We sell household appliances under our own brand and have them made under contract. Many of our customers live in flats with hard floors, low rugs and door sills. They want dust, crumbs and hair picked up every day without their help, and the last dull film wiped off. We need a round robot vacuum cleaner that drags a dry, washable mop cloth.

It must get under furniture, clean along skirting boards and into corners, turn away from obstacles and never drive off a stair. The owner starts it with one button or our present 38 kHz infrared remote, and empties it and changes the cloth without tools. The battery must be replaceable with a household screwdriver.

It must work with our present dock. Two flat contacts, each 18.5 by 13.5 mm and 77 mm apart between centres, sit under the robot about 35 mm behind its leading edge. The dock's sprung contacts reach 11 mm above the floor. Our adapter gives 12 V, 0.58 A through a 5.5 by 2.1 mm barrel plug.

The maker is a plastics moulder with a hand assembly line. Its moulds can have two side actions at most.

| Need | Target or limit |
|---|---|
| Yearly volume | 20,000 |
| Width over hard parts | 310 mm at most |
| Height | 85 mm at most |
| Mass | 1.8 kg at most |
| Power in use | 15 W, from a 9.6 V battery |
| Run on one charge | 1.2 h |
| Travel speed | 0.2 m/s at least |
| Door sill | 10 mm |
| Suction, inlet closed | 900 Pa at least |
| Dust held | 200 ml at least |
| Cleaning reach past the body | 40 mm at least |
| Frontal touch that it must notice | 3 N at most |

## Design

**What 15 watts will buy**

I start with energy, because it decides how the robot picks up dirt. 15 W for 1.2 h is 18 Wh. Three iron-phosphate 18650 cells in series give 9.6 V and, at 2 Ah, 19.2 Wh. Eight nickel-metal hydride AA cells reach the same voltage, but at about 27 g each they weigh 216 g against 155 g for the whole lithium pack. I take the three cells, nested so that the pack is 29.3 mm high.

The fan gets 8 W, the two wheel motors 2 W each, two small brush motors 0.6 W each and the electronics about 0.5 W. That is 13.7 W. A driven roller brush would have to live on the remaining 1.3 W. It would also take about 45 mm of the 71 mm length that I have for the dust bin between the wheels. Even the 28 mm that the width limit still allows wouldn't give that back. So there is no roller. Two side brushes sweep dirt inward to a plain suction slot, 59.5 by 10.6 mm.

One brush would leave half the floor unswept. Two, centred 82 mm out and 69 mm ahead of the middle, with tips at 81 mm, pass within 1 mm of the centre line and reach about 47 mm past the bumper's rubber strip.

**Stacking it under a sofa**

The bin sits in the middle and lifts straight up under a lid, so the dust stays level. A drawer at the rear would have to change places with the fan and would need a long duct between the wheels. From the slot, a short riser leads up to a 45 degree face at the front of the bin. Air leaves through a pleated filter in the bin's rear wall, enters the fan behind it and goes out at a rear grille. The battery lies ahead of the axle and balances the fan behind it. The main board lies over the battery, directly under the button.

Inside its 1.6 mm walls, and less the filter, the bin holds about 235 ml. The flat top is at 70 mm. Only a small turret rises to 77 mm, so that the infrared receiver sees the dock from every side.

**Suction**

At 14,000 rpm a 56 mm impeller has a tip speed of 41 m/s. With half of ρu² recovered, that is 0.5 × 1.2 × 41² = 1.0 kPa. A 50 mm wheel would give only 0.8 kPa. The rated torque of 4 mN m at that speed is 5.9 W, within the motor's 8 W. The unit rests on three rubber grommets, and a foam frame seals it to the bin.

**Getting over a 10 mm sill**

The belly clears the floor by 9 mm and rises toward the nose at 17 degrees. The caster roller is 17 mm across, so a 10 mm sill stands above its axle and it can't roll over. Its fork is therefore a slanted cone, 33 degrees steep in front, that skids up until the roller can take over.

Rigid wheels would lose the floor whenever the belly rides on the sill. Each wheel sits on a trailing arm instead, which can fall 20 degrees, or 17 mm at the wheel. The spring pulls 3.9 N at a lever of 39.7 mm, and 155 N mm over 47 mm means that 3.3 N on the wheel holds the arm up. I estimate 4.5 N on each wheel.

If the two 56 mm wheels carry all 15.7 N at the sill's edge, each needs 7.8 N × 21.4 mm = 0.17 N m. Three gear stages, about 20 to 1, would give that only with the motor almost stalled, and would run at 0.6 m/s. Four stages give 53.7 to 1. The motor then needs about 5 mN m, at 0.9 efficiency a stage, against a stall torque of 12. Its 4200 rpm becomes 78 rpm, or 0.23 m/s unloaded. The driver limits the current to 0.275 A, about 0.21 N m at the wheel.

At that limit the last mesh carries 20.6 N. With module 0.6, a 3.2 mm face and a form factor of 0.3, the root stress is 36 MPa. Module 0.5 would make it 51 MPa. The last pinion is PA6 and its wheel acetal. The two identical middle gears run acetal on acetal, for one part less; their wear is still to be tested. The axle turns in an oiled bronze bush, and its bending stress at the sill stays below 10 MPa.

The brushes use the same middle gears at 21.3 to 1, so 3200 rpm becomes 150. They need 15 mN m. The motor's 4 mN m at stall gives about 60 after losses.

**Knowing where the edge is**

Four infrared sensors look down: one at the nose, one beside each brush and one at the tail. The caster touches the floor at least 14 mm behind the nose sensor, even when it is swivelled forward, so the robot has 60 ms to stop at full speed. A switch behind each wheel motor stops the drive if a wheel hangs.

In reverse the front three would see a stair only after the wheels had reached it. The tail sensor sits between fan and grille, just behind the cloth and 113 mm beyond the axle. About 350 mm² stay open beside it for the air, against 290 mm² at the fan's outlet. An edge that slants by more than about 45 degrees could still reach a wheel first. So the controller backs straight, and no longer than it has just driven ahead, over floor that the wheels have crossed. Off the dock, where the owner may have set it down by hand, it backs 0.3 m at most, and the leaflet asks for 1 m of floor behind it.

The bumper slides 4 mm on two springs. Flags interrupt optical switches on the main board after 1 mm, when the springs push back with 2 N together. Three more sensors look ahead through a dark band in the bumper.

**Making and joining 20,000 a year**

At this number moulds suit nearly every plastic piece. The shells are ABS, mostly 2.4 mm thick. The bin is polycarbonate, so that the owner sees when it is full. Tyres are moulded over their wheels and brush hubs over their tufts. Axles and caster stem are cold headed, bushes sintered, charging pads stamped, gaskets die cut. Holes that lie across a mould's opening need side cores, and no piece has more than two. Motors, pack, switches, latch, filter medium, pins and screws are bought.

Wheel modules, brush drives and fan are built on the bench and screwed into the chassis, followed by riser and main board. The top arrives with bin and lid fitted and takes six screws from below. Bumper, scraper, battery and brushes follow. Rear leads run between the bin's well and the wheel wells, with slack at the arms and the bumper. The receiver's plug has a finer pitch than the nose sensor's, since a swap there could blind the stair sensor. For the same reason the tail sensor's plug is finer than the fan's.

For service, the battery door has two screws and each brush one. The cloth peels off hook tape. It is 8 mm thick in a 6.8 mm gap, so it presses on the floor.

**Check against the brief**

- Volume: met in method, with no more than two side actions a mould; not costed.
- Width: met, 282 mm over the rubber buffer, of 310.
- Height: met, 77 mm at the turret, of 85.
- Mass: 1.6 kg specified, against 1.8 kg; the parts' sum must still be worked out.
- Power: met on level floor, 13.7 W on ratings before converter losses. The voice adds 1.4 W, which makes 15.1 W, so it must speak only with the fan off. With both wheels at their current limit, as on a sill, it briefly reaches 15 W or a little more. The controller then slows the fan by a twentieth, which saves 1 − 0.95³ = 14% of its 8 W, or 1.1 W. That brings even the 15.6 W at a full pack's 10.8 V down to 14.5 W, and leaves 0.95² × 1.01 = 0.91 kPa of suction.
- Run: 19.2 Wh / 15 W = 1.28 h with fresh cells. That is little margin for ageing: a loss of 6% uses it up, so the cells' ageing must be worked out and tested.
- Speed: 0.23 m/s unloaded; with the cloth's drag to be tested. The motor gives 6 mN m at 0.275 A, or 22 mN m/A, so at 9.6 V it turns at 4200 rpm only without load. At 0.2 m/s each wheel has about 0.05 N m left, but only 0.03 once the cells sink to 3.0 V each, so the test must include a nearly empty pack.
- Sill: torque suffices, but the edge meets the tyre 50 degrees from its lowest point, so the tread blocks must catch it. The cloth also takes some load off the wheels. To be tested; if they slip, the blocks must be deeper.
- Suction: 1.0 kPa estimated, and 0.91 kPa while the fan is slowed on a sill; both to be tested.
- Dust: met, about 235 ml against 200. A full bin covers the filter, so suction fades before then.
- Reach: met diagonally ahead, toward a corner, with 47 mm; missed straight to the side, with 22 mm. In a square corner the last 12 mm or so stays unswept. For 40 mm sideways the tips would need 40 + 141 − 82 = 99 mm, and the two brushes would overlap by 34 mm. Question to the buyer: is the diagonal reach enough?
- Touch: 2 N from the springs; friction to be tested.
- Dock: pads are 77 mm apart, 37 mm behind the leading edge and 8.8 mm above the floor, under the contacts' 11 mm; met. The adapter's plug fits, and charges 2 Ah in 3.4 h at best.
- Remote: not shown; the receiver must be a 38 kHz type, and be tried from above, as the turret takes in level light.
- Pick-up of hair and crumbs, low rugs, washing the cloth: not shown, to be tested.
- Stairs: to be tested on dark floors, ahead and in reverse, with bristles passing the side sensors. Backing straight toward an edge, the robot has 113 mm / 0.23 m/s = 0.49 s to stop after the tail sensor sees it. A slanted edge behind the docked robot is left to the leaflet; that stays open, and needs a tail sensor at each side.

Some weak spots stay open. The bristles brush the caster as they pass, and their wear must be tested. Several plugs on the main board are alike, so every function needs an end-of-line test. The chassis has many sharp inside corners, which need radii. I estimate that the fascia may yield from about 13 N on the open lid, and the bumper's lower strip from about 16 N on the turret. Both must be made thicker there, and need load tests before the moulds are cut.

design.py (build123d, millimetres) builds the pieces and their assembly, and ends with product, the parts list, where each made piece names the folder of its shop programs. Its other words: bodies: what moves as one, the first standing still; joins: how the copies of a body hold; joints: a tree, each at 0 in the pose drawn; stops: copies that meet at the end of a range; couples: gears, screws, belts and cables; followers: pushed along until they touch; rolls: how it runs on the floor; springs: their two ends; cables: drawn only; order: each copy with the way it comes from, and how far; show: about six seconds of the product at work; along: threaded on before the wire is fixed; limbs: a latch, tab or flap that bends as part of its piece; yearly: how many are made in a year; spec: the ratings, loads, sizes and flows of such a product; drives: what moves each axis. Part 1 of 4:

FILE: design.py
"""Round robot vacuum with two side brushes and a dry mop cloth. The nose points to -y, the robot's left is +x."""

from functools import cache
from math import acos, atan2, cos, degrees, pi, radians, sin, sqrt, tan

from build123d import *


# ---- Mouldings in general
WALL, THIN, RIB = 2.4, 1.6, 1.4
DRAFT, RIB_DRAFT = 1.0, 0.6
SIDES = (1, -1)  # left, right
PILOT_22, PILOT_26 = 1.75, 2.05  # for thread-forming screws of 2.2 and 2.6
CLEAR_22, CLEAR_26 = 2.5, 2.9
BOSS_22, BOSS_26 = 4.2, 5.2
PIN_SEAT, PIN_SKIN = 1.97, 0.6  # light press fit for an ISO 2338 pin of 2; floor of its blind holes
LEAD_IN = 0.3  # chamfer at the mouth of a bore

# ---- Body
R, HEIGHT = 140, 77
BELLY, SEAM, DECK, TOP = 9, 27, 64, 70
FLOOR, CEILING = BELLY + WALL, DECK - WALL
FLAT_R, NOSE_FLAT_R, FRONT_R = 117, 121, 127
RAMP_Y, RAMP = -113, 17  # from here the belly rises toward the nose at this angle, and lifts it over a 12 mm sill
LEDGE_R, LEDGE_Z = 128.5, 68.4
BELLY_SECTION = [(0, BELLY), (FLAT_R, BELLY, 8), (132, 16.3), (139.7, 16.9, 5), (R, SEAM)]
RIM_SECTION = [(R, SEAM), (139.4, 66.5), (137, TOP), (135, TOP), (131.5, LEDGE_Z), (LEDGE_R, LEDGE_Z), (128.3, DECK), (0, DECK)]
WALL_LEAN = (R - RIM_SECTION[1][0]) / (RIM_SECTION[1][1] - SEAM)
REAR_ZONE = [(-150, 14), (-124, -1), (124, -1), (150, 14), (150, 150), (-150, 150)]
FRONT_ZONE = [(-150, -150), (150, -150), (150, 4.7), (124, -8.3), (-124, -8.3), (-150, 4.7)]
FLANGE_R, FLANGE_END = 133, -12
SHELL_SCREWS = [(s * x, y) for x, y in ((52.5, -102.5), (123.5, 16.5), (62.5, 104)) for s in SIDES]
TOWER_D, TOWER_Z = 8, 42  # depth of the screw wells

# ---- Underside
PATCH_Y, PATCH_D, PATCH_RISE = 88, 79, 0.4
LABEL_W, LABEL_L, LABEL_SINK = 58, 33.5, 0.2
SPRUE_Y = 10.5
SLOT_Y, SLOT_W, SLOT_L = -19.3, 59.5, 10.6
TAPE_AT = [(s * x, y) for x, y in ((39.3, 22.5), (74.3, 69.3)) for s in SIDES]
TAPE_W, TAPE_L, TAPE_T = 48.5, 14.5, 2.6
DIMPLES = [(s * 67, 47) for s in SIDES]
PAD_X, PAD_Y, PAD_W, PAD_L, PAD_T, PAD_SINK = 38.5, -104.7, 18.5, 13.5, 0.4, 0.2
PAD_TAB, PAD_BEND, PAD_FOLD = 4, 0.4, 2.5  # folded tabs
DOOR_SCREWS = [(s * 31, -89.5) for s in SIDES]
DOOR_W, DOOR_REAR, DOOR_TAB_X, DOOR_PRY_Y = 88, -28.7, 39.5, -71
DOOR_HALF = [(DOOR_W / 2, DOOR_REAR, 2.5), (DOOR_W / 2, -84.5, 2.5), (37, -84.5), (37, -96, 5), (23.5, -96, 5), (17, -84.5)]
BAY_W, BAY_L, BAY_Y, BAY_Z = 71, 49.4, -55.2, 40.9  # battery bay
CELL_D, CELL_STEP, PACK_L = 18.5, 15, 69.5
PLUG_AT, PLUG_BODY, PLUG_Z = (28, -36.4), (5.8, 9.8), (37, 46.9)  # the pack's plug in the bay's roof
CLIFF_W, CLIFF_L, CLIFF_Z, CLIFF_T = 20.5, 5, 12.6, 1.2
CLIFF_CELL, CLIFF_SEPTUM, CLIFF_STOP, CLIFF_BOARD_Z, CLIFF_SCREW = 5.5, 1.4, 4.4, 27, (-5.5, 5.9)
CLIFFS = [(0, -122, 0), (108, -55.5, 63), (-108, -55.5, -63), (16.4, 133.2, 173)]  # x, y, turn; the last looks down at the tail, beside the fan's rear screw
CLIFF_TAIL_Z = 18.1  # the belly stands higher at the tail, so the plinth there is taller
SCRAPER_HALF = [(0, -13.8), (32.5, -13.8, 5), (60.5, -35.7, 3), (76.5, -35.7, 1), (35.5, -2.7, 16), (0, -2.7)]
SCRAPER_SCREWS = [(0, -7.5), *((s * x, y) for x, y in ((31.3, -7.5), (58.7, -28.5)) for s in SIDES)]
LIP_T, LIP_GAP, HOLDER_T, LIP_Z, SPIGOT_D = 1, 0.8, 2, 1.5, 4.6
CLOTH_HALF = [(71, 4, 12), (71, 53, 8), (117.8, 53, 6), (70.9, 128, 126)]
CLOTH_T, HEM_W, HEM_T = 8, 4, 6  # the cloth is 1.2 thicker than its room under the hook tape, so that it presses on the floor

# ---- Caster
CASTER_Y, CASTER_WELL_D, CASTER_WELL_Z = -100, 37, 22
TRAIL, ROLLER_D, ROLLER_W, FORK_R = 8, 17, 15, 16.3
THROAT = 2.8  # the roller's 3 mm axle snaps through it
SKID_Z, SKID_Y, SKID, CHEEK_Z = (2.6, 11), 5, (11.5, 8.5), 4.8  # the fork's cone, 33 degrees steep in front; middle and half axes of its foot
STEM_D, STEM_Z, STEM_HEAD, FORK_HUB_D, SOCKET_ENDS = 3, (17, 41.3), (5.5, 1.2), 6.4, (25, 41)

# ---- Gears: 12 teeth drive 32 in every stage but the last
MODULE, PINION, WHEEL, SHIFT, BACKLASH = 0.5, 12, 32, 0.25, 0.1
LAST_MODULE, AXLE_TEETH, BRUSH_TEETH = 0.6, 34, 36
FACE, LAYER, GEAR_BORE, GEAR_RECESS = 2.2, 2.6, 2.1, 1.2  # a pin's boss reaches into the recess in the back of its gear
MOTOR_OUT, PINION_Z, SHAFT_SEAT = 6, 1.8, 1.94  # length of a motor's knurled 2 mm shaft; gap under its pinion; press fit on it
STAGE = MODULE * (PINION + WHEEL) / 2
BUSH_D, BUSH_PRESS, BUSH_BORE, BUSH_L, BUSH_FLANGE, BUSH_LEAD = 9, 0.07, 6, 6, (10.6, 0.8), (0.2, 1)
FELT_T, FELT_GAP = 1.2, 1

# ---- Wheel modules; in the gear case's frame x runs from the axle to the motor and z outboard
WHEEL_X, AXLE_Y, TYRE_D, TYRE_W, BLOCKS, RIM_D = 87, 20, 56, 16, 22, 48
AXLE_Z = TYRE_D / 2
CASE_X, CASE_TILT, CASE_R, CASE_DEPTH, COVER_T = 95.8, 18, 13.2, 13.5, 1.5
GEAR_AT = [LAST_MODULE * (PINION + AXLE_TEETH) / 2 + STAGE * k for k in (2, 1, 0)]  # first gear to third
GEAR_Z = [2.2 + LAYER * k for k in range(4)]
MOTOR_AT, MOTOR_SCREW = GEAR_AT[0] + STAGE, 8.5
EAR_R, EAR_AT, EAR_OUT = 3, (2, 30), 15.4
PIVOT_Y, PIVOT_Z, PIVOT_FROM, PIVOT_TO, DROP = -27, 19, 73.8, 104.2, 20  # trailing arm
HOOK_Y, HOOK_D, ANCHOR_Y, ANCHOR_Z, SPRING_X, SPRING_Z = -26, 3.5, 35, 59, 102, 58.7
HOOK_TIP, BARB_H, BARB_W, BARB_T = SPRING_X - CASE_X + 3, 1, 2.2, 1.2  # a barb at the post's tip keeps the spring's hook on
HOOK_WEB = 4  # height of the web that ties the post to the case
AXLE_END, AXLE_STEPS = 82, [(5, 13), (5.95, 20), (5, 27), (4, 29.2)]  # diameter, up to this length
WELL_PLAN = [(62, -40, 2), (112.3, -40, 2), (112.3, 38, 1), (97, 38, 1.8), (97, 50, 1), (76.4, 50, 1), (76.4, -3, 1.8), (62, -3, 2)]
WELL_Z = 58.3
PLATE_PLAN = [(51.5, -44.8, 3), (113, -44.8, 1.5), (113, -11.2), (76.4, -11.2), (76.4, -4), (51.5, -4, 3)]
PLATE_SCREWS, PLATE_T, PLATE_EAR = [(56.5, -39.8), (114.7, -24.7), (63, -0.5)], 2.6, 8.2
DROP_SWITCH_X = 72

# ---- Side brushes; in the gear case's frame x runs from the brush to the motor
BRUSH_X, BRUSH_Y, BRUSH_R, BRUSH_POSE = 82, -69, 81, {1: 7, -1: 193}
RECESS_PLAN, RECESS_Z = [(55.5, -45.7, 23), (55.5, -95.5, 26), (140, -95.5), (140, -45.7)], 15
BRUSH_TURN = 22  # gear case
BRUSH_GEAR_AT = [MODULE * (PINION + BRUSH_TEETH) / 2 + STAGE * k for k in (1, 0)]
BRUSH_MOTOR_AT, BRUSH_MOTOR_SCREW = BRUSH_GEAR_AT[0] + STAGE, 8
BOX_R, BOX_Z, BOX_FLOOR, BOX_TOP = 12.2, 16.9, 18.4, 28.6
BOX_SCREWS, BOX_LUGS = [(-13.6, 0), (19, 13.6), (19, -13.6)], [(8, 16), (8, -16)]
BRUSH_GEAR_Z = BOX_FLOOR + 2.3
SQUARE, SQUARE_Z, HUB_D, HUB_FLAT, HUB_Z = 4.2, 8, 24, 15, 5
SLEEVE_R, SLEEVE_Z, SLEEVE_SLOPE = 27, 5.6, 15  # free, the bristles would end 9 below the floor

# ---- Fan; x and y from its axis
FAN_Y, IMPELLER_D, EYE_D, VANES = 89, 56, 28, 11
FAN_Z, IMPELLER_Z, SHROUD_Z, SCROLL_TOP, SPIDER_Z, FAN_SHAFT_Z = 12.3, 14.6, 21.8, 24, 31.5, 16
FAN_WALL, FAN_MOTOR_SCREW, SHROUD_STEP = 1.5, 8, (25, 0.5)
SPIRAL = [(14, 30.8), (-32.4, 30.8, 30), (-32.4, -36, 32), (38.4, -36, 35), (38.4, 16.5)]
MOUTH_Y, MOUTH_W, MOUTH_Z, FAN_GASKET_T = -39.8, 92, (21.5, 55), 4
HOOD_PLAN = [(-48, MOUTH_Y), (48, MOUTH_Y), (48, -29, 6), (20, 24.5, 18), (-20, 24.5, 18), (-48, -29, 6)]
HOOD_TOP, HOOD_CABLE, CABLE_HOLE = 52.5, (26, -13), 7.6
HOOD_FLANGE_Z = 54  # the fan floats on its grommets, so the gasket's flange ends clear of the top shell
BEVEL_Y, BEVEL_RUN, BEVEL_RISE, REAR_PILOT_Z = 32.3, 4, 7, 17  # the rear screw boss is bevelled clear of the chassis; floor of its hole
FAN_SCREWS, FAN_MOUNTS = [(-34.6, 6.5), (41, 4), (-8, 32.9)], [(-47, -4), (50, -8), (-27, 30)]
GROMMET_Z, GROMMET_H, GROMMET_HOLE = 22, 5.5, 6.5

# ---- Bin and its well
BIN_HALF = [(49.3, -24.3, 6), (49.3, 2, 5), (59.3, 22, 5), (59.3, 47, 4)]
COVER_HALF = [(51.2, -26.2, 8), (51.2, 1), (61.2, 1, 3), (61.2, 48.9, 6)]
BIN_Z, BIN_TOP, STEP_Z, EAR_Z, BIN_PLAY = 19, 61.4, 57.5, 46, 0.25
BIN_CHAMFER, FLARE, BIN_NOTCH_X = 2, (1.5, 2), 26  # lead-ins round the bin's bottom and at the well's ledges
SLOPE, INLET_Y, INLET_W, INLET_L = 15, -13.8, 60, 8.2  # the well's 45 degree face is y + z = SLOPE
GASKET_T, GASKET_GAP, RISER_LEAN = 2, 1.4, 20
CLIP_Y, CLIP_Z, CLIP_X, CLIP_CATCH, CLIP_W, CLIP_T, CLIP_RAMP = 31, 50, 66, 0.8, 20, 1.4, 27
CLIP_HOOKS, CLIP_HOOK_W = [CLIP_Y + 6 * k for k in (-1, 0, 1)], 3.6
HANDLE_Y, HANDLE_Z, HANDLE_R, HANDLE_T, HANDLE_UP = 30, 64.7, 30, 2.4, 95
RING_Y, RING_D, LUG_W, LUG_TOP = -17, 27, 3.2, 66.5
HANDLE_PIN, HANDLE_BOSS = (1.2, 10), 3.2  # two steel pins pass closed eyes on the cover and are pressed into the handle
FILTER_W, FILTER_H, FILTER_Z, FILTER_DEPTH, FILTER_LAP = 96, 29, 38.5, 10.6, 1.8
FILTER_PIP_X, FILTER_PIP = 28, 0.6

# ---- Fascia, lid, button
FASCIA_R, FASCIA_SKIRT = 122.8, 124.2
OVAL_R, OVAL_Y, OVAL_FRONT, OVAL_CORNER, LID_GAP = 117, -3, -66, 53, 0.5
FASCIA_SCREWS = [(s * x, y) for x, y in ((17, -74), (90, -66), (45, 109.7)) for s in SIDES]
CUP_Z = 61.5
HINGE_X, HINGE_Y, HINGE_Z, HINGE_W, LID_OPEN = 35, -78, 65, 7.6, 60
HINGE_PIN, SADDLES = (-7, 11), (-5.7, 9.7)  # ends of a pin and its two saddles, outward from the middle of its arm
DETENT_Y, DETENT_Z, DETENT_T, DETENT_CATCH, DETENT_SLIT = (HINGE_Y - 6, HINGE_Y + 17), (55, 63), 2.4, 0.8, 1.4  # the tongues that hold the lid open, root to tip
LATCH_Y, LATCH_SCREW, JAW_X, JAW_Z, LID_PUSH = 68, 11.5, 3.4, 57, 2  # the lid has this room to be pushed in
BUTTON_Y, BUTTON_D, BUTTON_FLANGE, BUTTON_GAP, BUTTON_PILOT = -89.5, 18.5, 1.4, 0.5, 6.8

# ---- Bumper
BUMPER_WALL, BUMP = 2.4, 4
BAND_Z, BAND_T, BAND_END = (41, 54), 1.2, -12
BUFFER_Z, BUFFER_SINK, BUFFER_RISE, BUFFER_END = (29.5, 39), 0.6, 1.4, -10
STRIP_Z, STRIP_R, STRIP_SCREW_R, STRIP_SCREWS = 19, 131.3, 134.6, (0, 35, -35, 71, -71)
STRIP_NOSE, STRIP_BAYS, STRIP_BAY_R = 11.3, (56, 68), 134  # half the notch at the nose; bearings and depth of those at the side cliff windows
FINGER_Z, BUMP_SPRING_X, BUMP_SPRING_L, TROUGH_Y, TROUGH_W = 57.5, 22, 20, -121.5, 5.4
BUMP_SWITCH_X, BUMP_SWITCH_Y, BUMP_TRIP, FLAG_Z = 63, -95, 1, 53  # a flag breaks its switch's beam after this much of the stroke
EYES, EYE_STEP = {0: 108.5, 42: 116, -42: 116}, 4  # bearing and radius of each obstacle sensor; its emitter and receiver lie so far to each side
TURRET_Y, TURRET_D, RECEIVER_Z, LENS_Z, CAP_T = -126.5, 20.5, 65.8, 71.5, 1
PRISM_R, PRISM_Z, MIRROR_R = 4, 72.2, 3

# ---- Rear wall
GRILLE_W, GRILLE_TOP, VENT_L, VENT_H, VENT_PITCH, VENT_ROWS = 87, 58, 14, 2.8, 16.8, [31.5 + 5.8 * k for k in range(5)]
SWITCH_AT, SWITCH_Z, SWITCH_R, SWITCH_NOTCH = 40, 34, 134.5, (19.6, 41)  # degrees from the tail toward the right
HATCH_W, HATCH_R = 27, (123, 135.5)
SOCKET_AT, SOCKET_X, SOCKET_Z, SOCKET_R, SOCKET_NOTCH = 58, -1.6, 33, 136.8, (14, 38.5)  # the socket lies off its bezel's middle, toward the tail

# ---- Boards and switches
BOARD_Z, BOARD_T, SMALL_BOARD_T, RECEIVER_D = 45.2, 1.6, 1.0, 15
BOARD_HALF = [(72, -45, 2), (72, -71, 2), (88.5, -82.5, 2), (68.5, -100.5, 2), (57, -100.5, 2), (51, -93.5, 2), (44, -93.5, 2), (38, -113, 2)]
BOARD_SCREWS = [(s * x, y) for x, y in ((42, -62), (25, -108)) for s in SIDES]
CLIFF_BOARD = [(-10.5, -2, 1), (10.5, -2, 1), (10.5, 9.5, 1), (-10.5, 9.5, 1)]
MICRO, MICRO_HOLE = (12.8, 5.8, 6.5), (3.25, -5)  # D2F
LEVER_AT, LEVER_L, LEVER_T, PRESS_X = (-5.4, 0, 0.3), 12.4, 0.3, 6  # its lever is pressed at PRESS_X
LEVER_FREE, LEVER_FLAT = 16, -0.7  # degrees; it trips at about 6, and a switch at the end of its tolerance when flat
FORK, FORK_SLOT = (13, 6, 10.8), (5, 3.1)  # ITR9608 slotted switch; width and floor of its slot
TACT_H, TACT_TRAVEL = 5, 0.25
BUTTON_TRAVEL = BUTTON_GAP + TACT_TRAVEL
SPEAKER_AT, SPEAKER_D, SPEAKER_T, SPEAKER_Z, SOUND_HOLES = (89.5, 82), 28, 3.5, 21.5, (8, 4)  # count and radius of the ring of holes under it

JST_PITCH = {"XH": 2.5, "PH": 2, "ZH": 1.5}  # for 3 A, 2 A and 1 A; a plug mates only with its own series
SOCKETS = {  # on the main board: x, y, turn, pins
    "left drop": (66, -49.5, 0, 2), "left wheel": (57.5, -49.5, 0, 2), "speaker": (48.5, -49.5, 0, 2), "battery": (22, -49.5, 0, 3), "fan": (11, -49.5, 0, 3),
    "right drop": (-66, -49.5, 0, 2), "right wheel": (-57.5, -49.5, 0, 2), "switch": (-48.5, -49.5, 0, 2), "charger": (-22, -49.5, 0, 2), "tail cliff": (-11, -49.5, 180, 3),
    "left cliff": (67.5, -59.5, 90, 3), "left brush": (67.5, -69.5, 90, 2),
    "right cliff": (-67.5, -59.5, 90, 3), "right brush": (-67.5, -69.5, 90, 2),
    "nose cliff": (15, -100, 0, 3), "receiver": (-15, -100, 0, 3), "dock": (-32, -98, 0, 2)}
SOCKET_SERIES = dict.fromkeys(SOCKETS, "PH") | {"battery": "XH", "switch": "XH", "receiver": "ZH", "tail cliff": "ZH"}  # the receiver's lead can't change places with the nose cliff's, nor the tail cliff's with the fan's
CLIFF_SOCKET, RECEIVER_SOCKET = (3.4, 6.2), (0, 4)  # JST ZH, 1.5 mm pitch
WHEEL_MOTOR, BRUSH_MOTOR, FAN_MOTOR = (24.4, 30.8, -28, 2), (24.4, 12.3, -10, 2), (28, 22, -12, 3)  # diameter, length, z and count of the tags


# ======== Sketches and drafted features

def drawn_in(points, inset, axis=False):
    """Corners (x, y) or (x, y, radius) of the outline that lies inset within these. With axis, an edge on x = 0 stays there."""
    p = [Vector(q[0], q[1]) for q in points]
    hand = 1 if sum(a.cross(b).Z for a, b in zip(p, p[1:] + p[:1])) > 0 else -1
    corners = []
    for k, corner in enumerate(points):
        before, here, after = p[k - 1], p[k], p[(k + 1) % len(p)]
        a, b = (here - before).normalized(), (after - here).normalized()
        da, db = (0 if axis and here.X == other.X == 0 else hand * inset for other in (before, after))
        turn = atan2(a.cross(b).Z, a.dot(b))
        moved = here + (b * da - a * db) / sin(turn)
        corners.append((moved.X, moved.Y, max(corner[2] - hand * inset * (1 if turn > 0 else -1), 0.2) if len(corner) > 2 and corner[2] else 0))
    return corners


def outline(points, inset=0.0, axis=False):
    """A sketch through corners (x, y) or (x, y, radius), drawn in by inset."""
    p, arcs = [Vector(q[0], q[1]) for q in points], []
    for k, (x, y, r) in enumerate(drawn_in(points, inset, axis)):
        a, b, here = (p[k] - p[k - 1]).normalized(), (p[(k + 1) % len(p)] - p[k]).normalized(), Vector(x, y)
        turn = atan2(a.cross(b).Z, a.dot(b))
        reach = r * tan(abs(turn) / 2)
        arcs.append((here - a * reach, here + (b - a).normalized() * r * (1 / cos(turn / 2) - 1), here + b * reach))
    edges = []
    for arc, following in zip(arcs, arcs[1:] + arcs[:1]):
        if (arc[2] - arc[0]).length > 1e-6:
            edges.append(Edge.make_three_point_arc(*arc))
        if (following[0] - arc[2]).length > 1e-6:
            edges.append(Edge.make_line(arc[2], following[0]))
    return Face(Wire(edges))


def rect(w, l, x=0, y=0, r=0):
    return [(x + i * w / 2, y + j * l / 2, r) for i, j in ((-1, -1), (1, -1), (1, 1), (-1, 1))]


def span(x0, x1, y0, y1, r=0):
    return rect(x1 - x0, y1 - y0, (x0 + x1) / 2, (y0 + y1) / 2, r)


def whole(half):
    """The symmetric outline of which half is the +x side."""
    half = [p for p in half if p[0]]
    return half + [(-p[0], *p[1:]) for p in reversed(half)]


def stroke(path, t, shift=0.0):
    """The outline of a wall t thick along a path of corners, moved to its left by shift."""
    p, banks = [Vector(q[0], q[1]) for q in path], []
    for off in (shift - t / 2, shift + t / 2):
        bank = []
        for k, corner in enumerate(path):
            a = (p[max(k, 1)] - p[max(k, 1) - 1]).normalized()
            b = (p[k + 1] - p[k]).normalized() if k + 1 < len(p) else a
            at = p[k] + Vector(-a.Y - b.Y, a.X + b.X) * (off / (1 + a.dot(b)))
            bank.append((at.X, at.Y, corner[2] - off * (1 if a.cross(b).Z > 0 else -1) if len(corner) > 2 else 0))
        banks.append(bank)
    return banks[0] + banks[1][::-1]


def prism(points, z0, z1, draft=RIB_DRAFT, inset=0.0):
    """A drafted extrusion: full size at z0, narrower toward z1 (wider, if the draft is negative)."""
    if not draft:
        return Solid.extrude(outline(points, inset).moved(Pos(0, 0, z0)), (0, 0, z1 - z0))
    ends = ((z0, inset), (z1, inset + abs(z1 - z0) * tan(radians(draft))))
    return Solid.make_loft([outline(points, i).outer_wire().moved(Pos(0, 0, z)) for z, i in ends], ruled=True)


def cone(at, d0, d1, z0, z1):
    base = Plane((at[0], at[1], min(z0, z1)))
    low, high = (d0, d1) if z0 < z1 else (d1, d0)
    return Solid.make_cylinder(low / 2, abs(z1 - z0), base) if low == high else Solid.make_cone(low / 2, high / 2, abs(z1 - z0), base)


def rod(at, d, z0, z1):
    return cone(at, d, d, z0, z1)


def boss(at, d, root, tip, draft=RIB_DRAFT):
    """A drafted post or core pin that is d across at its tip."""
    return cone(at, d + 2 * abs(tip - root) * tan(radians(draft)), d, root, tip)


def pilot(at, d, mouth, floor):
    """A cored hole for a thread-forming screw, d across at half its depth."""
    flare = abs(floor - mouth) * tan(radians(RIB_DRAFT))
    return cone(at, d + flare, d - flare, mouth, floor)


def waisted(at, d, z0, z1):
    """A bore that two core pins form, d across where they meet in its middle."""
    return boss(at, d, z0, (z0 + z1) / 2).fuse(boss(at, d, z1, (z0 + z1) / 2))


def lead_in(at, d, z, way, size=LEAD_IN):
    """The chamfer of a bore whose mouth lies at z; way is the direction into it."""
    return cone(at, d + 2 * size + 0.1, d - 0.2, z - 0.05 * way, z + (size + 0.1) * way)


def rib(a, b, root, tip, t=RIB):
    """A straight drafted rib that is t thick at its tip."""
    return prism(stroke([a, b], t), tip, root, -RIB_DRAFT)


def section(points, inset=0.0):
    """A half section (radius, z) to revolve about Z."""
    return Plane.XZ.location * outline(points, inset, axis=True)


def turned(points, inset=0.0):
    return Solid.revolve(section(points, inset), 360, Axis.Z)


def across(points, x0, x1):
    """A side profile (y, z) drawn straight from x0 to x1."""
    return Plane.YZ.location * prism(points, x0, x1, 0)


def countersink(at, z, d, way=1):
    """Room for a countersunk screw of size d whose head lies at z; way is the direction of its shank."""
    head = 1.9 * d + 0.1
    hole = turned([(0, -1), (head / 2, -1), (head / 2, 0.1), (d / 2 + 0.15, 0.45 * d), (d / 2 + 0.15, 3.2), (0, 3.2)])
    return Pos(at[0], at[1], z) * Rot(0 if way > 0 else 180, 0, 0) * hole


def paired(*shapes):
    return [*shapes, *(s.mirror(Plane.YZ) for s in shapes)]


def polar(r, bearing):
    """The point at radius r, so many degrees from the nose toward the left."""
    return r * sin(radians(bearing)), -r * cos(radians(bearing))


def teeth(module, count, shift):
    """An involute spur gear's sketch. A wheel (shift < 0) has a tooth on +x, a pinion a gap."""
    pitch = module * count / 2
    base, tip, root = pitch * cos(radians(20)), pitch + module * (0.95 + shift), pitch - module * (1.25 - shift)
    involute = lambda r: tan(acos(base / r)) - acos(base / r)
    half = lambda r: (module * (pi / 2 + 2 * shift * tan(radians(20))) - BACKLASH / 2) / (2 * pitch) + involute(pitch) - involute(max(r, base))
    at = lambda r, a: Vector(r * cos(a), r * sin(a))
    start, edges = max(root, base), []
    radii = (start, (start + tip) / 2, tip)
    for k in range(count):
        mid = 2 * pi * (k + 0.5 * (shift > 0)) / count
        up, down = [at(r, mid - half(r)) for r in radii], [at(r, mid + half(r)) for r in radii[::-1]]
        floor = at(root, mid + pi / count)
        edges += [Edge.make_three_point_arc(*up), Edge.make_line(up[2], down[0]), Edge.make_three_point_arc(*down)]
        edges.append(Edge.make_three_point_arc(down[2], floor, at(start, mid + 2 * pi / count - half(start))))
    return Face(Wire(edges))


# ======== Frames of the sub-assemblies

def arm_frame(side):
    return Plane((side * CASE_X, AXLE_Y, AXLE_Z), (0, -cos(radians(CASE_TILT)), sin(radians(CASE_TILT))), (side, 0, 0)).location


def in_arm(y, z):
    """Where a point of the robot's side view lies in the left gear case."""
    p = (arm_frame(1).inverse() * Pos(CASE_X, y, z)).position
    return p.X, p.Y


def brush_frame(side):
    return Location((side * BRUSH_X, BRUSH_Y, 0), 180 + BRUSH_TURN if side > 0 else -BRUSH_TURN)


def wall_frame(bearing):
    """On the rear wall: x along it, y up, z outward from the robot's axis."""
    return Rot(0, 0, bearing) * Plane((0, 0, 0), (-1, 0, 0), (0, 1, 0)).location


def slope_frame(lift):
    """Over the bin's inlet, so far above the well's 45 degree face."""
    return Pos(0, INLET_Y, SLOPE - INLET_Y + lift * sqrt(2)) * Rot(-45, 0, 0)


def xy(place):
    return place.position.X, place.position.Y


FAN, CASTER = Pos(0, FAN_Y, 0), Pos(0, CASTER_Y, 0)
CLIFF_FRAMES = [Location((x, y, 0), turn) for x, y, turn in CLIFFS]
RISER = Pos(0, SLOT_Y, FLOOR) * Rot(-RISER_LEAN, 0, 0)
FILTER = Pos(0, BIN_HALF[-1][1] - THIN - (BIN_TOP - FILTER_Z) * tan(radians(DRAFT)), FILTER_Z) * Rot(-90 - DRAFT, 0, 0) * Pos(0, 0, THIN)  # on the bin's rear face: y down, z outward
STOP_EAR = (arm_frame(1) * Pos(EAR_AT[0], -EAR_OUT)).position  # bears on the well's low roof
LOW_ROOF = STOP_EAR.Z + EAR_R
DROPPED = Pos(0, PIVOT_Y, PIVOT_Z) * Rot(-DROP, 0, 0) * Pos(0, -PIVOT_Y, -PIVOT_Z) * arm_frame(1)  # the left gear case on its lower stop
DROPPED_EAR, DROPPED_MOTOR = ((DROPPED * Pos(*p)).position for p in ((EAR_AT[1], EAR_OUT), (MOTOR_AT, 0)))
# A drop switch stands behind each wheel motor, whose can lays the lever flat at the end of the arm's fall; it trips about 3 degrees earlier
DROP_SWITCH_Y = DROPPED_MOTOR.Y + (WHEEL_MOTOR[0] + LEVER_T) / 2 + LEVER_AT[2] + (PRESS_X - LEVER_AT[0]) * tan(radians(LEVER_FLAT))
DROP_SWITCH_Z = DROPPED_MOTOR.Z - PRESS_X
finger_y = lambda x: -sqrt(LEDGE_R**2 - x**2)


# ======== Chassis and what closes its underside

@cache
def tub(inset, top):
    """The lower shell's skin, drawn in by inset; the front half is smaller, to leave room for the bumper."""
    with BuildPart() as body:
        rise = [(R, top + inset + 1)] if top > SEAM else []
        revolve(section(BELLY_SECTION + rise + [(0, rise[0][1] if rise else SEAM)], inset), Axis.Z)
        front = cone((0, 0), 2 * (FRONT_R - inset) - 0.6, 2 * (FRONT_R - inset), 5, SEAM).fuse(rod((0, 0), 2 * (FRONT_R - inset), SEAM, 90))
        add(front.fuse(prism(REAR_ZONE, SEAM, 5, DRAFT, inset), prism(REAR_ZONE, SEAM, 90, 0, inset)), mode=Mode.INTERSECT)
        nose = turned([(0, BELLY), (NOSE_FLAT_R, BELLY), (FRONT_R - 0.5, CLIFF_Z), (FRONT_R + 0.5, 24), (0, 24)], inset)
        add(nose.cut(prism([(0, 0), (150, -110), (150, 150), (-150, 150), (-150, -110)], 0, 30, 0)) & front)
        add(Pos(0, RAMP_Y, BELLY) * Rot(-RAMP, 0, 0) * prism(rect(200, 60), -30, inset, 0), mode=Mode.SUBTRACT)
        add(cone((0, PATCH_Y), PATCH_D - 2 * inset, PATCH_D - 2 * inset + 4, BELLY - PATCH_RISE + inset, 20))
    return body.part


def brush_recess(grow):
    with BuildPart() as recess:
        add(prism(RECESS_PLAN, BELLY, RECESS_Z + grow, 12, -grow))
        fillet(recess.faces().sort_by(Axis.Z)[-1].edges(), 5.5 + grow)
        add(prism(RECESS_PLAN, BELLY, BELLY - 2, -12, -grow))
    return recess.part


def wheel_well(grow):
    with BuildPart() as well:
        add(prism(WELL_PLAN, BELLY - 2, WELL_Z + grow, RIB_DRAFT, -grow))
        add(prism(span(96.2 + grow, 125, 14 + grow, 60), LOW_ROOF + grow, 70, -RIB_DRAFT), mode=Mode.SUBTRACT)
        add(across([(20, 70.3 + grow * 1.4), (60, 30.3 + grow * 1.4), (60, 75)], 60, 120), mode=Mode.SUBTRACT)
    return well.part


def plate_blank(inset, z0, z1, draft=0):
    ears = [boss(p, PLATE_EAR - 2 * inset, z0, z1, draft) for p in PLATE_SCREWS[1:]]
    return prism(PLATE_PLAN, z1, z0, -draft, inset).fuse(*ears).clean()


@cache
def underside_pockets(grow):
    """All that is sunk into the underside, grown by a wall or part of one."""
    door = prism(whole(DOOR_HALF), BELLY - 2, FLOOR + grow, DRAFT, -0.3 - grow)
    bay = prism(rect(BAY_W, BAY_L, 0, BAY_Y, 2), BELLY, BAY_Z + grow, RIB_DRAFT, -grow)
    caster = [boss((0, CASTER_Y), d + 2 * grow, BELLY - 2, z + grow, DRAFT) for d, z in ((CASTER_WELL_D - 0.5, CASTER_WELL_Z), (FORK_HUB_D + 1.2, SOCKET_ENDS[0]))]
    towers = [boss(p, TOWER_D - 0.8 + 2 * grow, BELLY - 2, TOWER_Z + grow) for p in SHELL_SCREWS]
    dimples = [boss(p, 9.8 + 2 * grow, BELLY - 2, BELLY + 3 + grow, 6) for p in DIMPLES]
    plate = plate_blank(-0.25 - grow, BELLY - 2, BELLY + PLATE_T + grow, DRAFT)
    return [door, bay, *caster, *towers, *dimples, *paired(brush_recess(grow), wheel_well(grow), plate)]


def well_openings():
    """Over each arm, for its spring."""
    return paired(prism([(94.8, -33), (110.6, -33), (110.6, 16.4), (98.7, 16.4), (98.7, 12), (94.8, 12)], 44, 61))


def well_notches():
    """For the wheel motors' leads."""
    return paired(prism(span(58, 74, -33, -14), 46, 62, -DRAFT))


def drop_slots():
    """Through the rear wall and roof of each motor's well: a drop switch goes in from above"""
    half = MICRO[1] / 2 + 0.05
    return paired(prism(span(DROP_SWITCH_X - half, DROP_SWITCH_X + half, DROP_SWITCH_Y - 4.5, DROP_SWITCH_Y + MICRO[2] + 0.05), DROP_SWITCH_Z - MICRO[0] / 2, 62, -RIB_DRAFT))


def cliff_seats():
    return [frame * prism(rect(CLIFF_W, CLIFF_L, r=CLIFF_L / 2), CLIFF_Z + CLIFF_T, BELLY - 1, -RIB_DRAFT) for frame in CLIFF_FRAMES]


def cliff_tubes():
    """Emitter and receiver each have a tube of their own. Its stop lies toward the septum, so that their views cross on the floor and part below it"""
    inner, floor = CLIFF_SEPTUM / 2, CLIFF_Z + 2 * CLIFF_T
    tube = prism(span(inner, CLIFF_W / 2, 0.1 - CLIFF_L / 2, CLIFF_L / 2 - 0.1, 1.5), CLIFF_BOARD_Z + 0.5, floor)
    stop = prism(span(inner + 0.2, CLIFF_STOP, -1.8, 1.8, 1.3), floor + 0.1, CLIFF_Z + CLIFF_T)
    return [frame * hole for frame in CLIFF_FRAMES for hole in paired(tube, stop)]

def make_chassis():
    with BuildPart() as chassis:
        # Tub, with the walls of its pockets
        add(tub(0, SEAM))
        add(tub(WALL, 70), mode=Mode.SUBTRACT)
        walls = underside_pockets(THIN)
        add(walls[0].fuse(*walls[1:]) & tub(WALL / 2, 70))
        # Front wall behind the bumper, and the flange that the bumper rides on
        wall = turned([(FRONT_R - WALL, SEAM), (FRONT_R, SEAM), (FRONT_R - 0.35, CEILING), (FRONT_R - WALL + 0.35, CEILING)])
        wall = wall.cut(prism(span(-150, 150, -1.5, 150), SEAM - 1, 70, -RIB_DRAFT),
                        *(Rot(0, 0, a) * notch for a in EYES for notch in paired(prism(span(1, 2 * EYE_STEP, -135, -115), 44, 70, -DRAFT))),  # a post shades each receiver from its emitter
                        *(Rot(0, 0, a) * prism(span(-3, 3, -135, -115), FLAG_Z - 1, 70, -DRAFT) for a in EYES),
                        *(prism(span(s * x - 3, s * x + 3, -135, -90), FLAG_Z - 1, 70, -DRAFT) for x in (BUMP_SPRING_X, BUMP_SWITCH_X) for s in SIDES))
        flange = turned(span(FRONT_R - 1, FLANGE_R, SEAM - WALL, SEAM)).cut(prism(span(-150, 150, FLANGE_END, 150), 20, 30, 0))
        notches = [prism(rect(7.8, 12.4, x, y + BUMP / 2, 3.9), 20, 30, 0) for x, y in (polar(STRIP_SCREW_R, a) for a in STRIP_SCREWS)]
        add([*wall.solids(), *flange.cut(*(n.cut(rod((0, 0), 2 * FRONT_R + 0.4, 0, 40)) for n in notches)).solids()])
        # Bosses and ribs, cut off at the floor
        posts = [boss(p, BOSS_26, BELLY, 19) for p in DOOR_SCREWS + [(s * x, y) for x, y in PLATE_SCREWS for s in SIDES]]
        posts += [boss(p, BOSS_26, BELLY, 16) for p in SCRAPER_SCREWS[:3]] + [boss(p, BOSS_26, BELLY, 20) for p in SCRAPER_SCREWS[3:]]
        posts += [boss(p, 3.9, BELLY, BOARD_Z, 0.5) for p in BOARD_SCREWS]
        posts += [boss(xy(brush_frame(s) * Pos(*p)), BOSS_22, RECESS_Z, BOX_TOP) for p in BOX_LUGS for s in SIDES]
        posts += [boss((s * SPRING_X, ANCHOR_Y), BOSS_22, LOW_ROOF + 0.5, ANCHOR_Z) for s in SIDES]
        posts += [boss((0, CASTER_Y), STEM_D + 3.2, CASTER_WELL_Z + 0.5, SOCKET_ENDS[1])]
        posts += [CASTER * Rot(0, 0, a) * rib((2, 0), (9, 0), CASTER_WELL_Z + 0.5, SOCKET_ENDS[0] + 7, 1.2) for a in range(0, 360, 90)]
        posts += [rib((-10, -77), (10, -77), BAY_Z + 0.5, BOARD_Z), *paired(rib((66, -41), (66, -46.5), BELLY, BOARD_Z))]  # bear the board under button and sockets
        posts += paired(rib((BAY_W / 2 + 0.5, BOARD_SCREWS[0][1]), BOARD_SCREWS[0], BELLY, BAY_Z))
        for x, y in (xy(FAN * Pos(*p)) for p in FAN_MOUNTS):
            posts += [boss((x, y), 4.1, BELLY, GROMMET_Z + GROMMET_H), rib((x - 4, y), (x + 4, y), BELLY, GROMMET_Z, 1.2)]
        for frame in CLIFF_FRAMES:
            posts += [frame * prism(rect(CLIFF_W + 2.2, CLIFF_L + 2.2, r=CLIFF_L / 2 + 1.1), CLIFF_BOARD_Z, RECESS_Z, -RIB_DRAFT)]
            posts += [frame * prism(span(CLIFF_SCREW[0] - BOSS_22 / 2, CLIFF_SCREW[0] + BOSS_22 / 2, 0, CLIFF_SCREW[1] + BOSS_22 / 2, BOSS_22 / 2), CLIFF_BOARD_Z, RECESS_Z, -RIB_DRAFT)]
        side, back, top = DROP_SWITCH_X - MICRO[1] / 2 - 0.7, DROP_SWITCH_Y + MICRO[2] + 0.7, DROP_SWITCH_Z + MICRO[0] / 2  # ribs behind a drop switch take the motor's push
        posts += paired(prism(stroke([(side, -2.2), (side, back), (DROP_SWITCH_X - 1.2, back)], 1.4), top, BELLY, -RIB_DRAFT), rib((DROP_SWITCH_X + 1.2, back), (76, back), BELLY, top))
        posts += paired(rib((32.4, SLOT_Y - 3), (32.4, SLOT_Y + 4), BELLY, FLOOR + 3), rib((12, SLOT_Y - 7.8), (24, SLOT_Y - 7.8), BELLY, FLOOR + 3))
        posts += paired(rib((12, SLOT_Y + 9.2), (24, SLOT_Y + 9.2), BELLY, FLOOR + 3))
        posts += [turned([(SPEAKER_D / 2 - 1, BELLY), (SPEAKER_D / 2 + 1.4, BELLY), (SPEAKER_D / 2 + 1.2, SPEAKER_Z + 3), (SPEAKER_D / 2 + 0.05, SPEAKER_Z + 3),
                          (SPEAKER_D / 2 + 0.05, SPEAKER_Z), (SPEAKER_D / 2 - 0.85, SPEAKER_Z)]).moved(Pos(*SPEAKER_AT))]
        posts += [Rot(0, 0, s * a) * rib((0, 133.5), (0, R - WALL - 0.25), 15, SEAM + 3) for a in (26, 70, 82) for s in SIDES]  # locate the top shell
        posts += paired(rib((44, 119), (44, 127.9), BELLY, 38))  # back the grille
        posts += [Rot(0, 0, SWITCH_AT) * rib((s * 15.3, 124), (s * 15.3, SWITCH_R - 1.8), BELLY, 40) for s in SIDES]
        posts += [Rot(0, 0, SOCKET_AT) * rib((s * 9, 127), (s * 9, SOCKET_R - 1.7), BELLY, 38) for s in SIDES]
        posts += [Rot(0, 0, SOCKET_AT) * rib((s * 3 - SOCKET_X, SOCKET_R - 22), (s * 3 - SOCKET_X, SOCKET_R - 14.2), BELLY, SOCKET_Z - 4.6) for s in SIDES]  # take the push of the plug
        posts += paired(rib((67, 24), (67, 38), BELLY, 36))  # keeps the rear leads against the wheel's well
        posts += paired(*(rib((x, 4), (x, 44), BELLY, BIN_Z - WALL - 0.2) for x in (16, 46)))  # under the bin's well
        add(posts[0].fuse(*posts[1:]) & tub(WALL / 2, 70))
        add(underside_pockets(0), mode=Mode.SUBTRACT)
        # Plinths round the cliff windows, and the gate's pad
        plinths = [frame * prism(rect(CLIFF_W + 3.4, CLIFF_L + 2.6, r=CLIFF_L / 2 + 1.3), CLIFF_Z, z, -DRAFT) for frame, z in zip(CLIFF_FRAMES, [RECESS_Z + 0.7] * 3 + [CLIFF_TAIL_Z])]
        add([plinths[0].cut(underside_pockets(0)[2]), *plinths[1:], rod((0, SPRUE_Y), 14, BELLY - PATCH_RISE, BELLY + 1)])
        # Openings
        cuts = [*well_openings(), *well_notches(), *cliff_seats(), *cliff_tubes(), *drop_slots(), prism(rect(SLOT_W, SLOT_L, 0, SLOT_Y, 1), 5, FLOOR + 0.5, 0)]
        cuts += [Rot(0, 0, SWITCH_AT) * prism(span(-HATCH_W / 2 - 0.2, HATCH_W / 2 + 0.2, HATCH_R[0] - 0.2, HATCH_R[1] + 0.2), 5, 24, 0)]
        cuts += [prism(rect(*PLUG_BODY, *PLUG_AT), BAY_Z - 1, BAY_Z + 3, 0, -0.1)]
        cuts += [prism(rect(TAPE_W + 0.4, TAPE_L + 0.4, x, y, 1), 5, 16, 0).cut(tub(PATCH_RISE, 70)) for x, y in TAPE_AT]
        cuts += paired(prism(rect(PAD_W + 0.3, PAD_L + 0.3, PAD_X, PAD_Y, 2.6), 5, BELLY + PAD_SINK, 0),
                       *(prism(rect(PAD_TAB + 0.4, 1.2, PAD_X, PAD_Y + s * (PAD_L / 2 + 0.45)), 5, FLOOR + 1, 0) for s in SIDES),
                       prism(span(DOOR_TAB_X - 3.2, DOOR_TAB_X + 3.2, DOOR_REAR - 6, DOOR_REAR + 0.3), 10, 14, 0),
                       prism(span(DOOR_TAB_X - 3.2, DOOR_TAB_X + 3.2, DOOR_REAR, DOOR_REAR + 3), FLOOR, 14, 0),
                       rod((BRUSH_X, BRUSH_Y), BUSH_D + 3.4, 12, 18), rod((BRUSH_X, BRUSH_Y), 27, 12, RECESS_Z + 0.4))
        sill = CLIFFS[0][1] + CLIFF_L / 2 - 0.5  # behind the nose's window the belly comes down at 30 degrees, so that no edge catches there
        cuts += [across([(sill - 2, 7), (sill - 2, CLIFF_Z), (sill, CLIFF_Z), (sill + (CLIFF_Z - 7) / tan(radians(30)), 7)], -CLIFF_W / 2 - 0.1, CLIFF_W / 2 + 0.1)]
        cuts += [waisted((0, CASTER_Y), STEM_D + 0.1, SOCKET_ENDS[0] - 0.1, SOCKET_ENDS[1] + 0.1), lead_in((0, CASTER_Y), STEM_D + 0.25, SOCKET_ENDS[1], -1)]
        # Seat of the rating label, sound holes, the door's pry notch, and scallops behind the bumper's screws
        cuts += [prism(rect(LABEL_W, LABEL_L, 0, PATCH_Y, 2), 5, BELLY - PATCH_RISE + LABEL_SINK, 0), prism(rect(2, 5, DOOR_W / 2 + 0.2, DOOR_PRY_Y, 0.5), 5, FLOOR - 0.6, 0)]
        cuts += [Pos(*SPEAKER_AT) * rod(polar(SOUND_HOLES[1], 360 * k / SOUND_HOLES[0]), 1, 5, SPEAKER_Z) for k in range(SOUND_HOLES[0])]
        cuts += [boss(polar(FRONT_R + 8.8, a), 20, BELLY, SEAM - WALL) for a in STRIP_SCREWS[1:]]
        # Screw holes
        cuts += [rod(p, CLEAR_26, TOWER_Z - 1, TOWER_Z + 3) for p in SHELL_SCREWS]
        cuts += [rod(p, PILOT_26, 5, 17.8) for p in DOOR_SCREWS + [(s * x, y) for x, y in PLATE_SCREWS for s in SIDES]]
        cuts += [rod(p, PILOT_26, 5, 14.9) for p in SCRAPER_SCREWS[:3]] + [rod(p, PILOT_26, 5, 18.8) for p in SCRAPER_SCREWS[3:]]
        cuts += [rod(p, PILOT_22, BOARD_Z - 7.5, BOARD_Z + 1) for p in BOARD_SCREWS]
        cuts += [rod(xy(brush_frame(s) * Pos(*p)), PILOT_22, 18, BOX_TOP + 1) for p in BOX_LUGS for s in SIDES]
        cuts += [rod((s * SPRING_X, ANCHOR_Y), PILOT_22, LOW_ROOF + 2, SPRING_Z + 1) for s in SIDES]
        cuts += [rod(xy(FAN * Pos(*p)), PILOT_22, 17, 30) for p in FAN_MOUNTS]
        cuts += [frame * rod(CLIFF_SCREW, PILOT_22, 19, 30) for frame in CLIFF_FRAMES]
        add(cuts, mode=Mode.SUBTRACT)
    return chassis.part


def make_battery_door():
    with BuildPart() as door:
        add(prism(whole(DOOR_HALF), BELLY, FLOOR, 0))
        tab = [(DOOR_REAR - 2.2, FLOOR), (DOOR_REAR, FLOOR), (DOOR_REAR, FLOOR + 0.1), (DOOR_REAR + 2.3, FLOOR + 0.1), (DOOR_REAR + 2.3, FLOOR + 1.1), (DOOR_REAR - 1.8, FLOOR + 1.6)]
        add(paired(across(tab, DOOR_TAB_X - 2.8, DOOR_TAB_X + 2.8)))
        add([rod((0, CASTER_Y), CASTER_WELL_D + 2.4, 5, 15), *(countersink(p, BELLY, 2.6) for p in DOOR_SCREWS)], mode=Mode.SUBTRACT)
    return door.part


def make_charging_pad():
    """With its two tabs folded over the chassis floor; z = 0 is the face that meets the dock."""
    out, top = PAD_L / 2 + PAD_BEND, FLOOR - BELLY - PAD_SINK + PAD_T + 0.12
    tab = [(PAD_L / 2 - 1, 0), (out + PAD_T, 0, PAD_BEND + PAD_T), (out + PAD_T, top + PAD_T, PAD_BEND + PAD_T), (out - PAD_FOLD, top + PAD_T),
           (out - PAD_FOLD, top), (out, top, PAD_BEND), (out, PAD_T, PAD_BEND), (PAD_L / 2 - 1, PAD_T)]
    with BuildPart() as pad:
        extrude(outline(rect(PAD_W, PAD_L, r=2.5)), PAD_T)
        add([across([(s * p[0], *p[1:]) for p in tab], -PAD_TAB / 2, PAD_TAB / 2) for s in SIDES])
    return pad.part


def make_cliff_window():
    with BuildPart() as window:
        extrude(outline(rect(CLIFF_W, CLIFF_L, r=CLIFF_L / 2), 0.12), CLIFF_T)
    return window.part


def make_scraper_holder():
    with BuildPart() as holder:
        extrude(outline(whole(SCRAPER_HALF)), HOLDER_T, dir=(0, 0, 1))
        front = whole([*SCRAPER_HALF[:3], (90, SCRAPER_HALF[3][1]), (90, 10)])
        add(prism(rect(200, 100), 0, 1.4, 0).cut(prism(front, 1.4, 0, 53)), mode=Mode.SUBTRACT)  # its front edges are bevelled, to ride over a sill
        add([boss(p, SPIGOT_D, HOLDER_T, HOLDER_T + LIP_GAP) for p in SCRAPER_SCREWS])  # the screws clamp through these, not through the lip
        add([countersink(p, 0, 2.6) for p in SCRAPER_SCREWS], mode=Mode.SUBTRACT)
    return holder.part


def lip_strip(z, shift, t):
    edge = [SCRAPER_HALF[3][:2], SCRAPER_HALF[4]]
    return outline(stroke([(-p[0], *p[1:]) for p in edge] + edge[::-1], t, shift)).moved(Pos(0, 0, z))


def make_scraper_lip():
    with BuildPart() as lip:
        add(prism(whole([*SCRAPER_HALF[:3], SCRAPER_HALF[3][:2], SCRAPER_HALF[4]]), BELLY - LIP_T, BELLY, 0))
        loft([lip_strip(BELLY, 0.5, 1.8), lip_strip(BELLY - LIP_T, 0.6, 1.8)], ruled=True)
        loft([lip_strip(BELLY - LIP_T, 0.85, 1.3), lip_strip(LIP_Z, 3.8, 0.9)], ruled=True)
        add([rod(p, SPIGOT_D + 0.3, 5, 12) for p in SCRAPER_SCREWS], mode=Mode.SUBTRACT)
    return lip.part


def make_mop_cloth():
    with BuildPart() as cloth:
        extrude(outline(whole(CLOTH_HALF), HEM_W), CLOTH_T, dir=(0, 0, 1))
    return cloth.part


def riser_layer(low, high):
    """In the riser's frame: the layer between two planes parallel to the well's sloped face."""
    return RISER.inverse() * slope_frame(0) * prism(rect(120, 120), low, high, 0)


def riser_duct(grow):
    return prism(rect(SLOT_W, SLOT_L - 0.6, r=1), -6, 26, -RIB_DRAFT, -grow).cut(RISER.inverse() * prism(rect(120, 120), -20, FLOOR, 0))


def make_riser():
    """From the slot up to the bin's inlet, along its own z"""
    face = -WALL - GASKET_GAP
    with BuildPart() as riser:
        add(riser_duct(1.5) & riser_layer(-40, face))
        add(prism(rect(INLET_W + 8, 17, r=2), 0, 30, 0) & riser_layer(face - 1.5, face))
        add(prism(rect(SLOT_W, SLOT_L - 0.6, r=1), -6, 26, -RIB_DRAFT), mode=Mode.SUBTRACT)
    return riser.part


INLET_GASKET = rect(INLET_W + 8, 19, r=3), rect(INLET_W, INLET_L * sqrt(2), r=1)
FAN_GASKET = rect(MOUTH_W + 10, MOUTH_Z[1] - MOUTH_Z[0], r=2), rect(MOUTH_W - 1, MOUTH_Z[1] - MOUTH_Z[0] - 10, r=1)


def make_inlet_gasket():
    with BuildPart() as gasket:
        extrude(outline(INLET_GASKET[0]), GASKET_T)
        extrude(outline(INLET_GASKET[1]), GASKET_T, mode=Mode.SUBTRACT)
    return gasket.part


def make_fan_gasket():
    with BuildPart() as gasket:
        extrude(outline(FAN_GASKET[0]), FAN_GASKET_T)
        extrude(outline(FAN_GASKET[1]), FAN_GASKET_T, mode=Mode.SUBTRACT)
    return gasket.part


# ======== Caster

def fork_body(inset):
    """A slanted cone under a cylinder, drawn in by inset."""
    low, high = (z + 0.6 * inset for z in SKID_Z)
    foot = Wire([Edge.make_ellipse(SKID[0] - inset, SKID[1] - inset, Plane((0, SKID_Y, low)))])
    skid = Solid.make_loft([foot, Wire.make_circle(FORK_R - inset, Plane((0, 0, high)))], ruled=True)
    return skid.fuse(cone((0, 0), 2 * (FORK_R - inset), 2 * (FORK_R - inset) + 0.3, high, CASTER_WELL_Z - 0.6 + inset))


def roller_pocket(grow):
    """Its front wall leans over the roller, to leave room for the stem."""
    room = ROLLER_D / 2 + 0.8
    lean = ROLLER_D / 2 - TRAIL + (room + grow) * sqrt(2)
    pocket = prism(span(-ROLLER_W / 2 - 0.6, ROLLER_W / 2 + 0.6, TRAIL - room, 25, 1), 2, ROLLER_D / 2 + room + grow, DRAFT, -grow)
    return pocket.cut(across([(-10, lean - 10), (10, lean + 10), (-10, lean + 10)], -20, 20))


def make_caster_fork():
    axle_z = ROLLER_D / 2
    with BuildPart() as fork:
        add(fork_body(0))
        cheeks, hub = prism(rect(40, 6, 0, TRAIL), 2, axle_z + 3, DRAFT), boss((0, 0), FORK_HUB_D, 2, SOCKET_ENDS[0] - 0.4)
        add(fork_body(THIN).cut(roller_pocket(1.5), cheeks, hub, prism(rect(40, 40), 0, CHEEK_Z + THIN, 0)), mode=Mode.SUBTRACT)
        add([boss((0, 0), FORK_HUB_D, CASTER_WELL_Z - 2, SOCKET_ENDS[0] - 0.4), rod((0, 0), STEM_D + 2, CASTER_WELL_Z, SOCKET_ENDS[0])])  # a small land carries the load
        add([roller_pocket(0), across([(0, 2), (20, 2), (20, CHEEK_Z), (2.5, CHEEK_Z)], -20, 20)], mode=Mode.SUBTRACT)
        add([rod((0, 0), STEM_D - 0.08, STEM_Z[0], SOCKET_ENDS[0] + 1), lead_in((0, 0), STEM_D - 0.08, SOCKET_ENDS[0], -1)], mode=Mode.SUBTRACT)
        # The axle snaps up through a throat into its seat
        add([Pos(0, TRAIL, axle_z) * Rot(0, 90, 0) * rod((0, 0), 3.02, -11.3, 11.3), prism(rect(22.6, THROAT, 0, TRAIL), 3, axle_z, 0)], mode=Mode.SUBTRACT)
    return fork.part


def stem_profile():
    r, (low, high), (head, thick) = STEM_D / 2, STEM_Z, STEM_HEAD
    return [(0, low), (r - 0.3, low), (r, low + 0.5), (r, high), (head / 2, high), (head / 2, high + thick - 0.3), (head / 2 - 0.3, high + thick), (0, high + thick)]


def make_caster_stem():
    """It passes the chassis socket from above, and its knurl is pressed to the floor of the fork's hub"""
    with BuildPart() as stem:
        revolve(section(stem_profile()), Axis.Z)
    return stem.part


def make_caster_roller():
    r, w = ROLLER_D / 2, ROLLER_W / 2
    with BuildPart() as roller:
        with BuildSketch(Plane.XZ):
            with BuildLine():
                ThreePointArc((r - 1.8, -w), (r, 0), (r - 1.8, w))
                Polyline((r - 1.8, w), (1.6, w), (1.6, -w), (r - 1.8, -w))
            make_face()
        revolve(axis=Axis.Z)
        add([turned([(3.1, s * (w + 1)), (5.4, s * (w + 1)), (5.3, s * 1), (3.2, s * 1)]) for s in SIDES], mode=Mode.SUBTRACT)
    return roller.part


# ======== Gears, shared by the wheel and brush drives

def make_motor_pinion():
    """It is pressed on until the shaft meets the floor of its bore."""
    seat = MOTOR_OUT - PINION_Z
    with BuildPart() as pinion:
        extrude(teeth(MODULE, PINION, SHIFT), seat + 0.8)
        add([rod((0, 0), SHAFT_SEAT, 0, seat), lead_in((0, 0), SHAFT_SEAT, 0, 1)], mode=Mode.SUBTRACT)
    return pinion.part


def cluster(module, length):
    with BuildPart() as gear:
        extrude(teeth(MODULE, WHEEL, -SHIFT), FACE)
        extrude(teeth(module, PINION, SHIFT), length)
        Hole(GEAR_BORE / 2)
        add([boss((0, 0), 4.5, 0, GEAR_RECESS), lead_in((0, 0), GEAR_BORE, GEAR_RECESS, 1), lead_in((0, 0), GEAR_BORE, length, -1)], mode=Mode.SUBTRACT)
    return gear.part


def make_cluster_gear():
    return cluster(MODULE, FACE + LAYER + 0.3)


def make_final_cluster():
    return cluster(LAST_MODULE, CASE_DEPTH - 0.2 - GEAR_Z[2])


def make_axle_gear():
    """It is pressed on until its hub meets the shoulder of the axle's journal."""
    bore, shoulder = AXLE_STEPS[2][0] - 0.08, AXLE_END - CASE_X + AXLE_STEPS[1][1] - GEAR_Z[3]
    with BuildPart() as gear:
        extrude(teeth(LAST_MODULE, AXLE_TEETH, -SHIFT), 3.2)
        add(boss((0, 0), 9, 0, shoulder))
        Hole(bore / 2)
        add(lead_in((0, 0), bore, shoulder, 1, 0.2), mode=Mode.SUBTRACT)
    return gear.part


def make_bush():
    """A taper leads it into its seat; the chamfer of its bore ends in a land for the punch."""
    r, bore, flange, under = (BUSH_D + BUSH_PRESS) / 2, BUSH_BORE / 2 + 0.01, BUSH_FLANGE[0] / 2, BUSH_L - BUSH_FLANGE[1]
    with BuildPart() as bush:
        revolve(section([(bore, 0), (r - BUSH_LEAD[0], 0), (r, BUSH_LEAD[1]), (r, under), (flange, under), (flange, BUSH_L),
                         (bore + 0.15 + LEAD_IN, BUSH_L), (bore + 0.15, BUSH_L - LEAD_IN), (bore, BUSH_L - LEAD_IN)]), Axis.Z)
    return bush.part


FELT_D = 12.2, 5.8


def make_felt_seal():
    with BuildPart() as seal:
        Cylinder(FELT_D[0] / 2, FELT_T, align=(Align.CENTER, Align.CENTER, Align.MIN))
        Hole(FELT_D[1] / 2)
    return seal.part


# ======== Wheel modules

CASE_PLAN = span(-CASE_R, MOTOR_AT + CASE_R, -CASE_R, CASE_R, CASE_R)
CASE_EARS = [(x, s * EAR_OUT) for x in EAR_AT for s in SIDES]
HOOK_POST = Location(in_arm(HOOK_Y, SPRING_Z), CASE_TILT)  # x points away from the spring


def ear(at, z0, z1, draft):
    return prism(rect(2 * EAR_R, 2 * EAR_R + 2.4, at[0], at[1] - (1.2 if at[1] > 0 else -1.2), EAR_R), z0, z1, draft)


def barb_window():
    """The cavity reaches up through this to form the underside of the post's barb."""
    return HOOK_POST * prism(span(HOOK_D / 2 - 0.5, HOOK_D / 2 + BARB_H + 1, -BARB_W / 2, BARB_W / 2), HOOK_TIP - BARB_T, -1, -3)
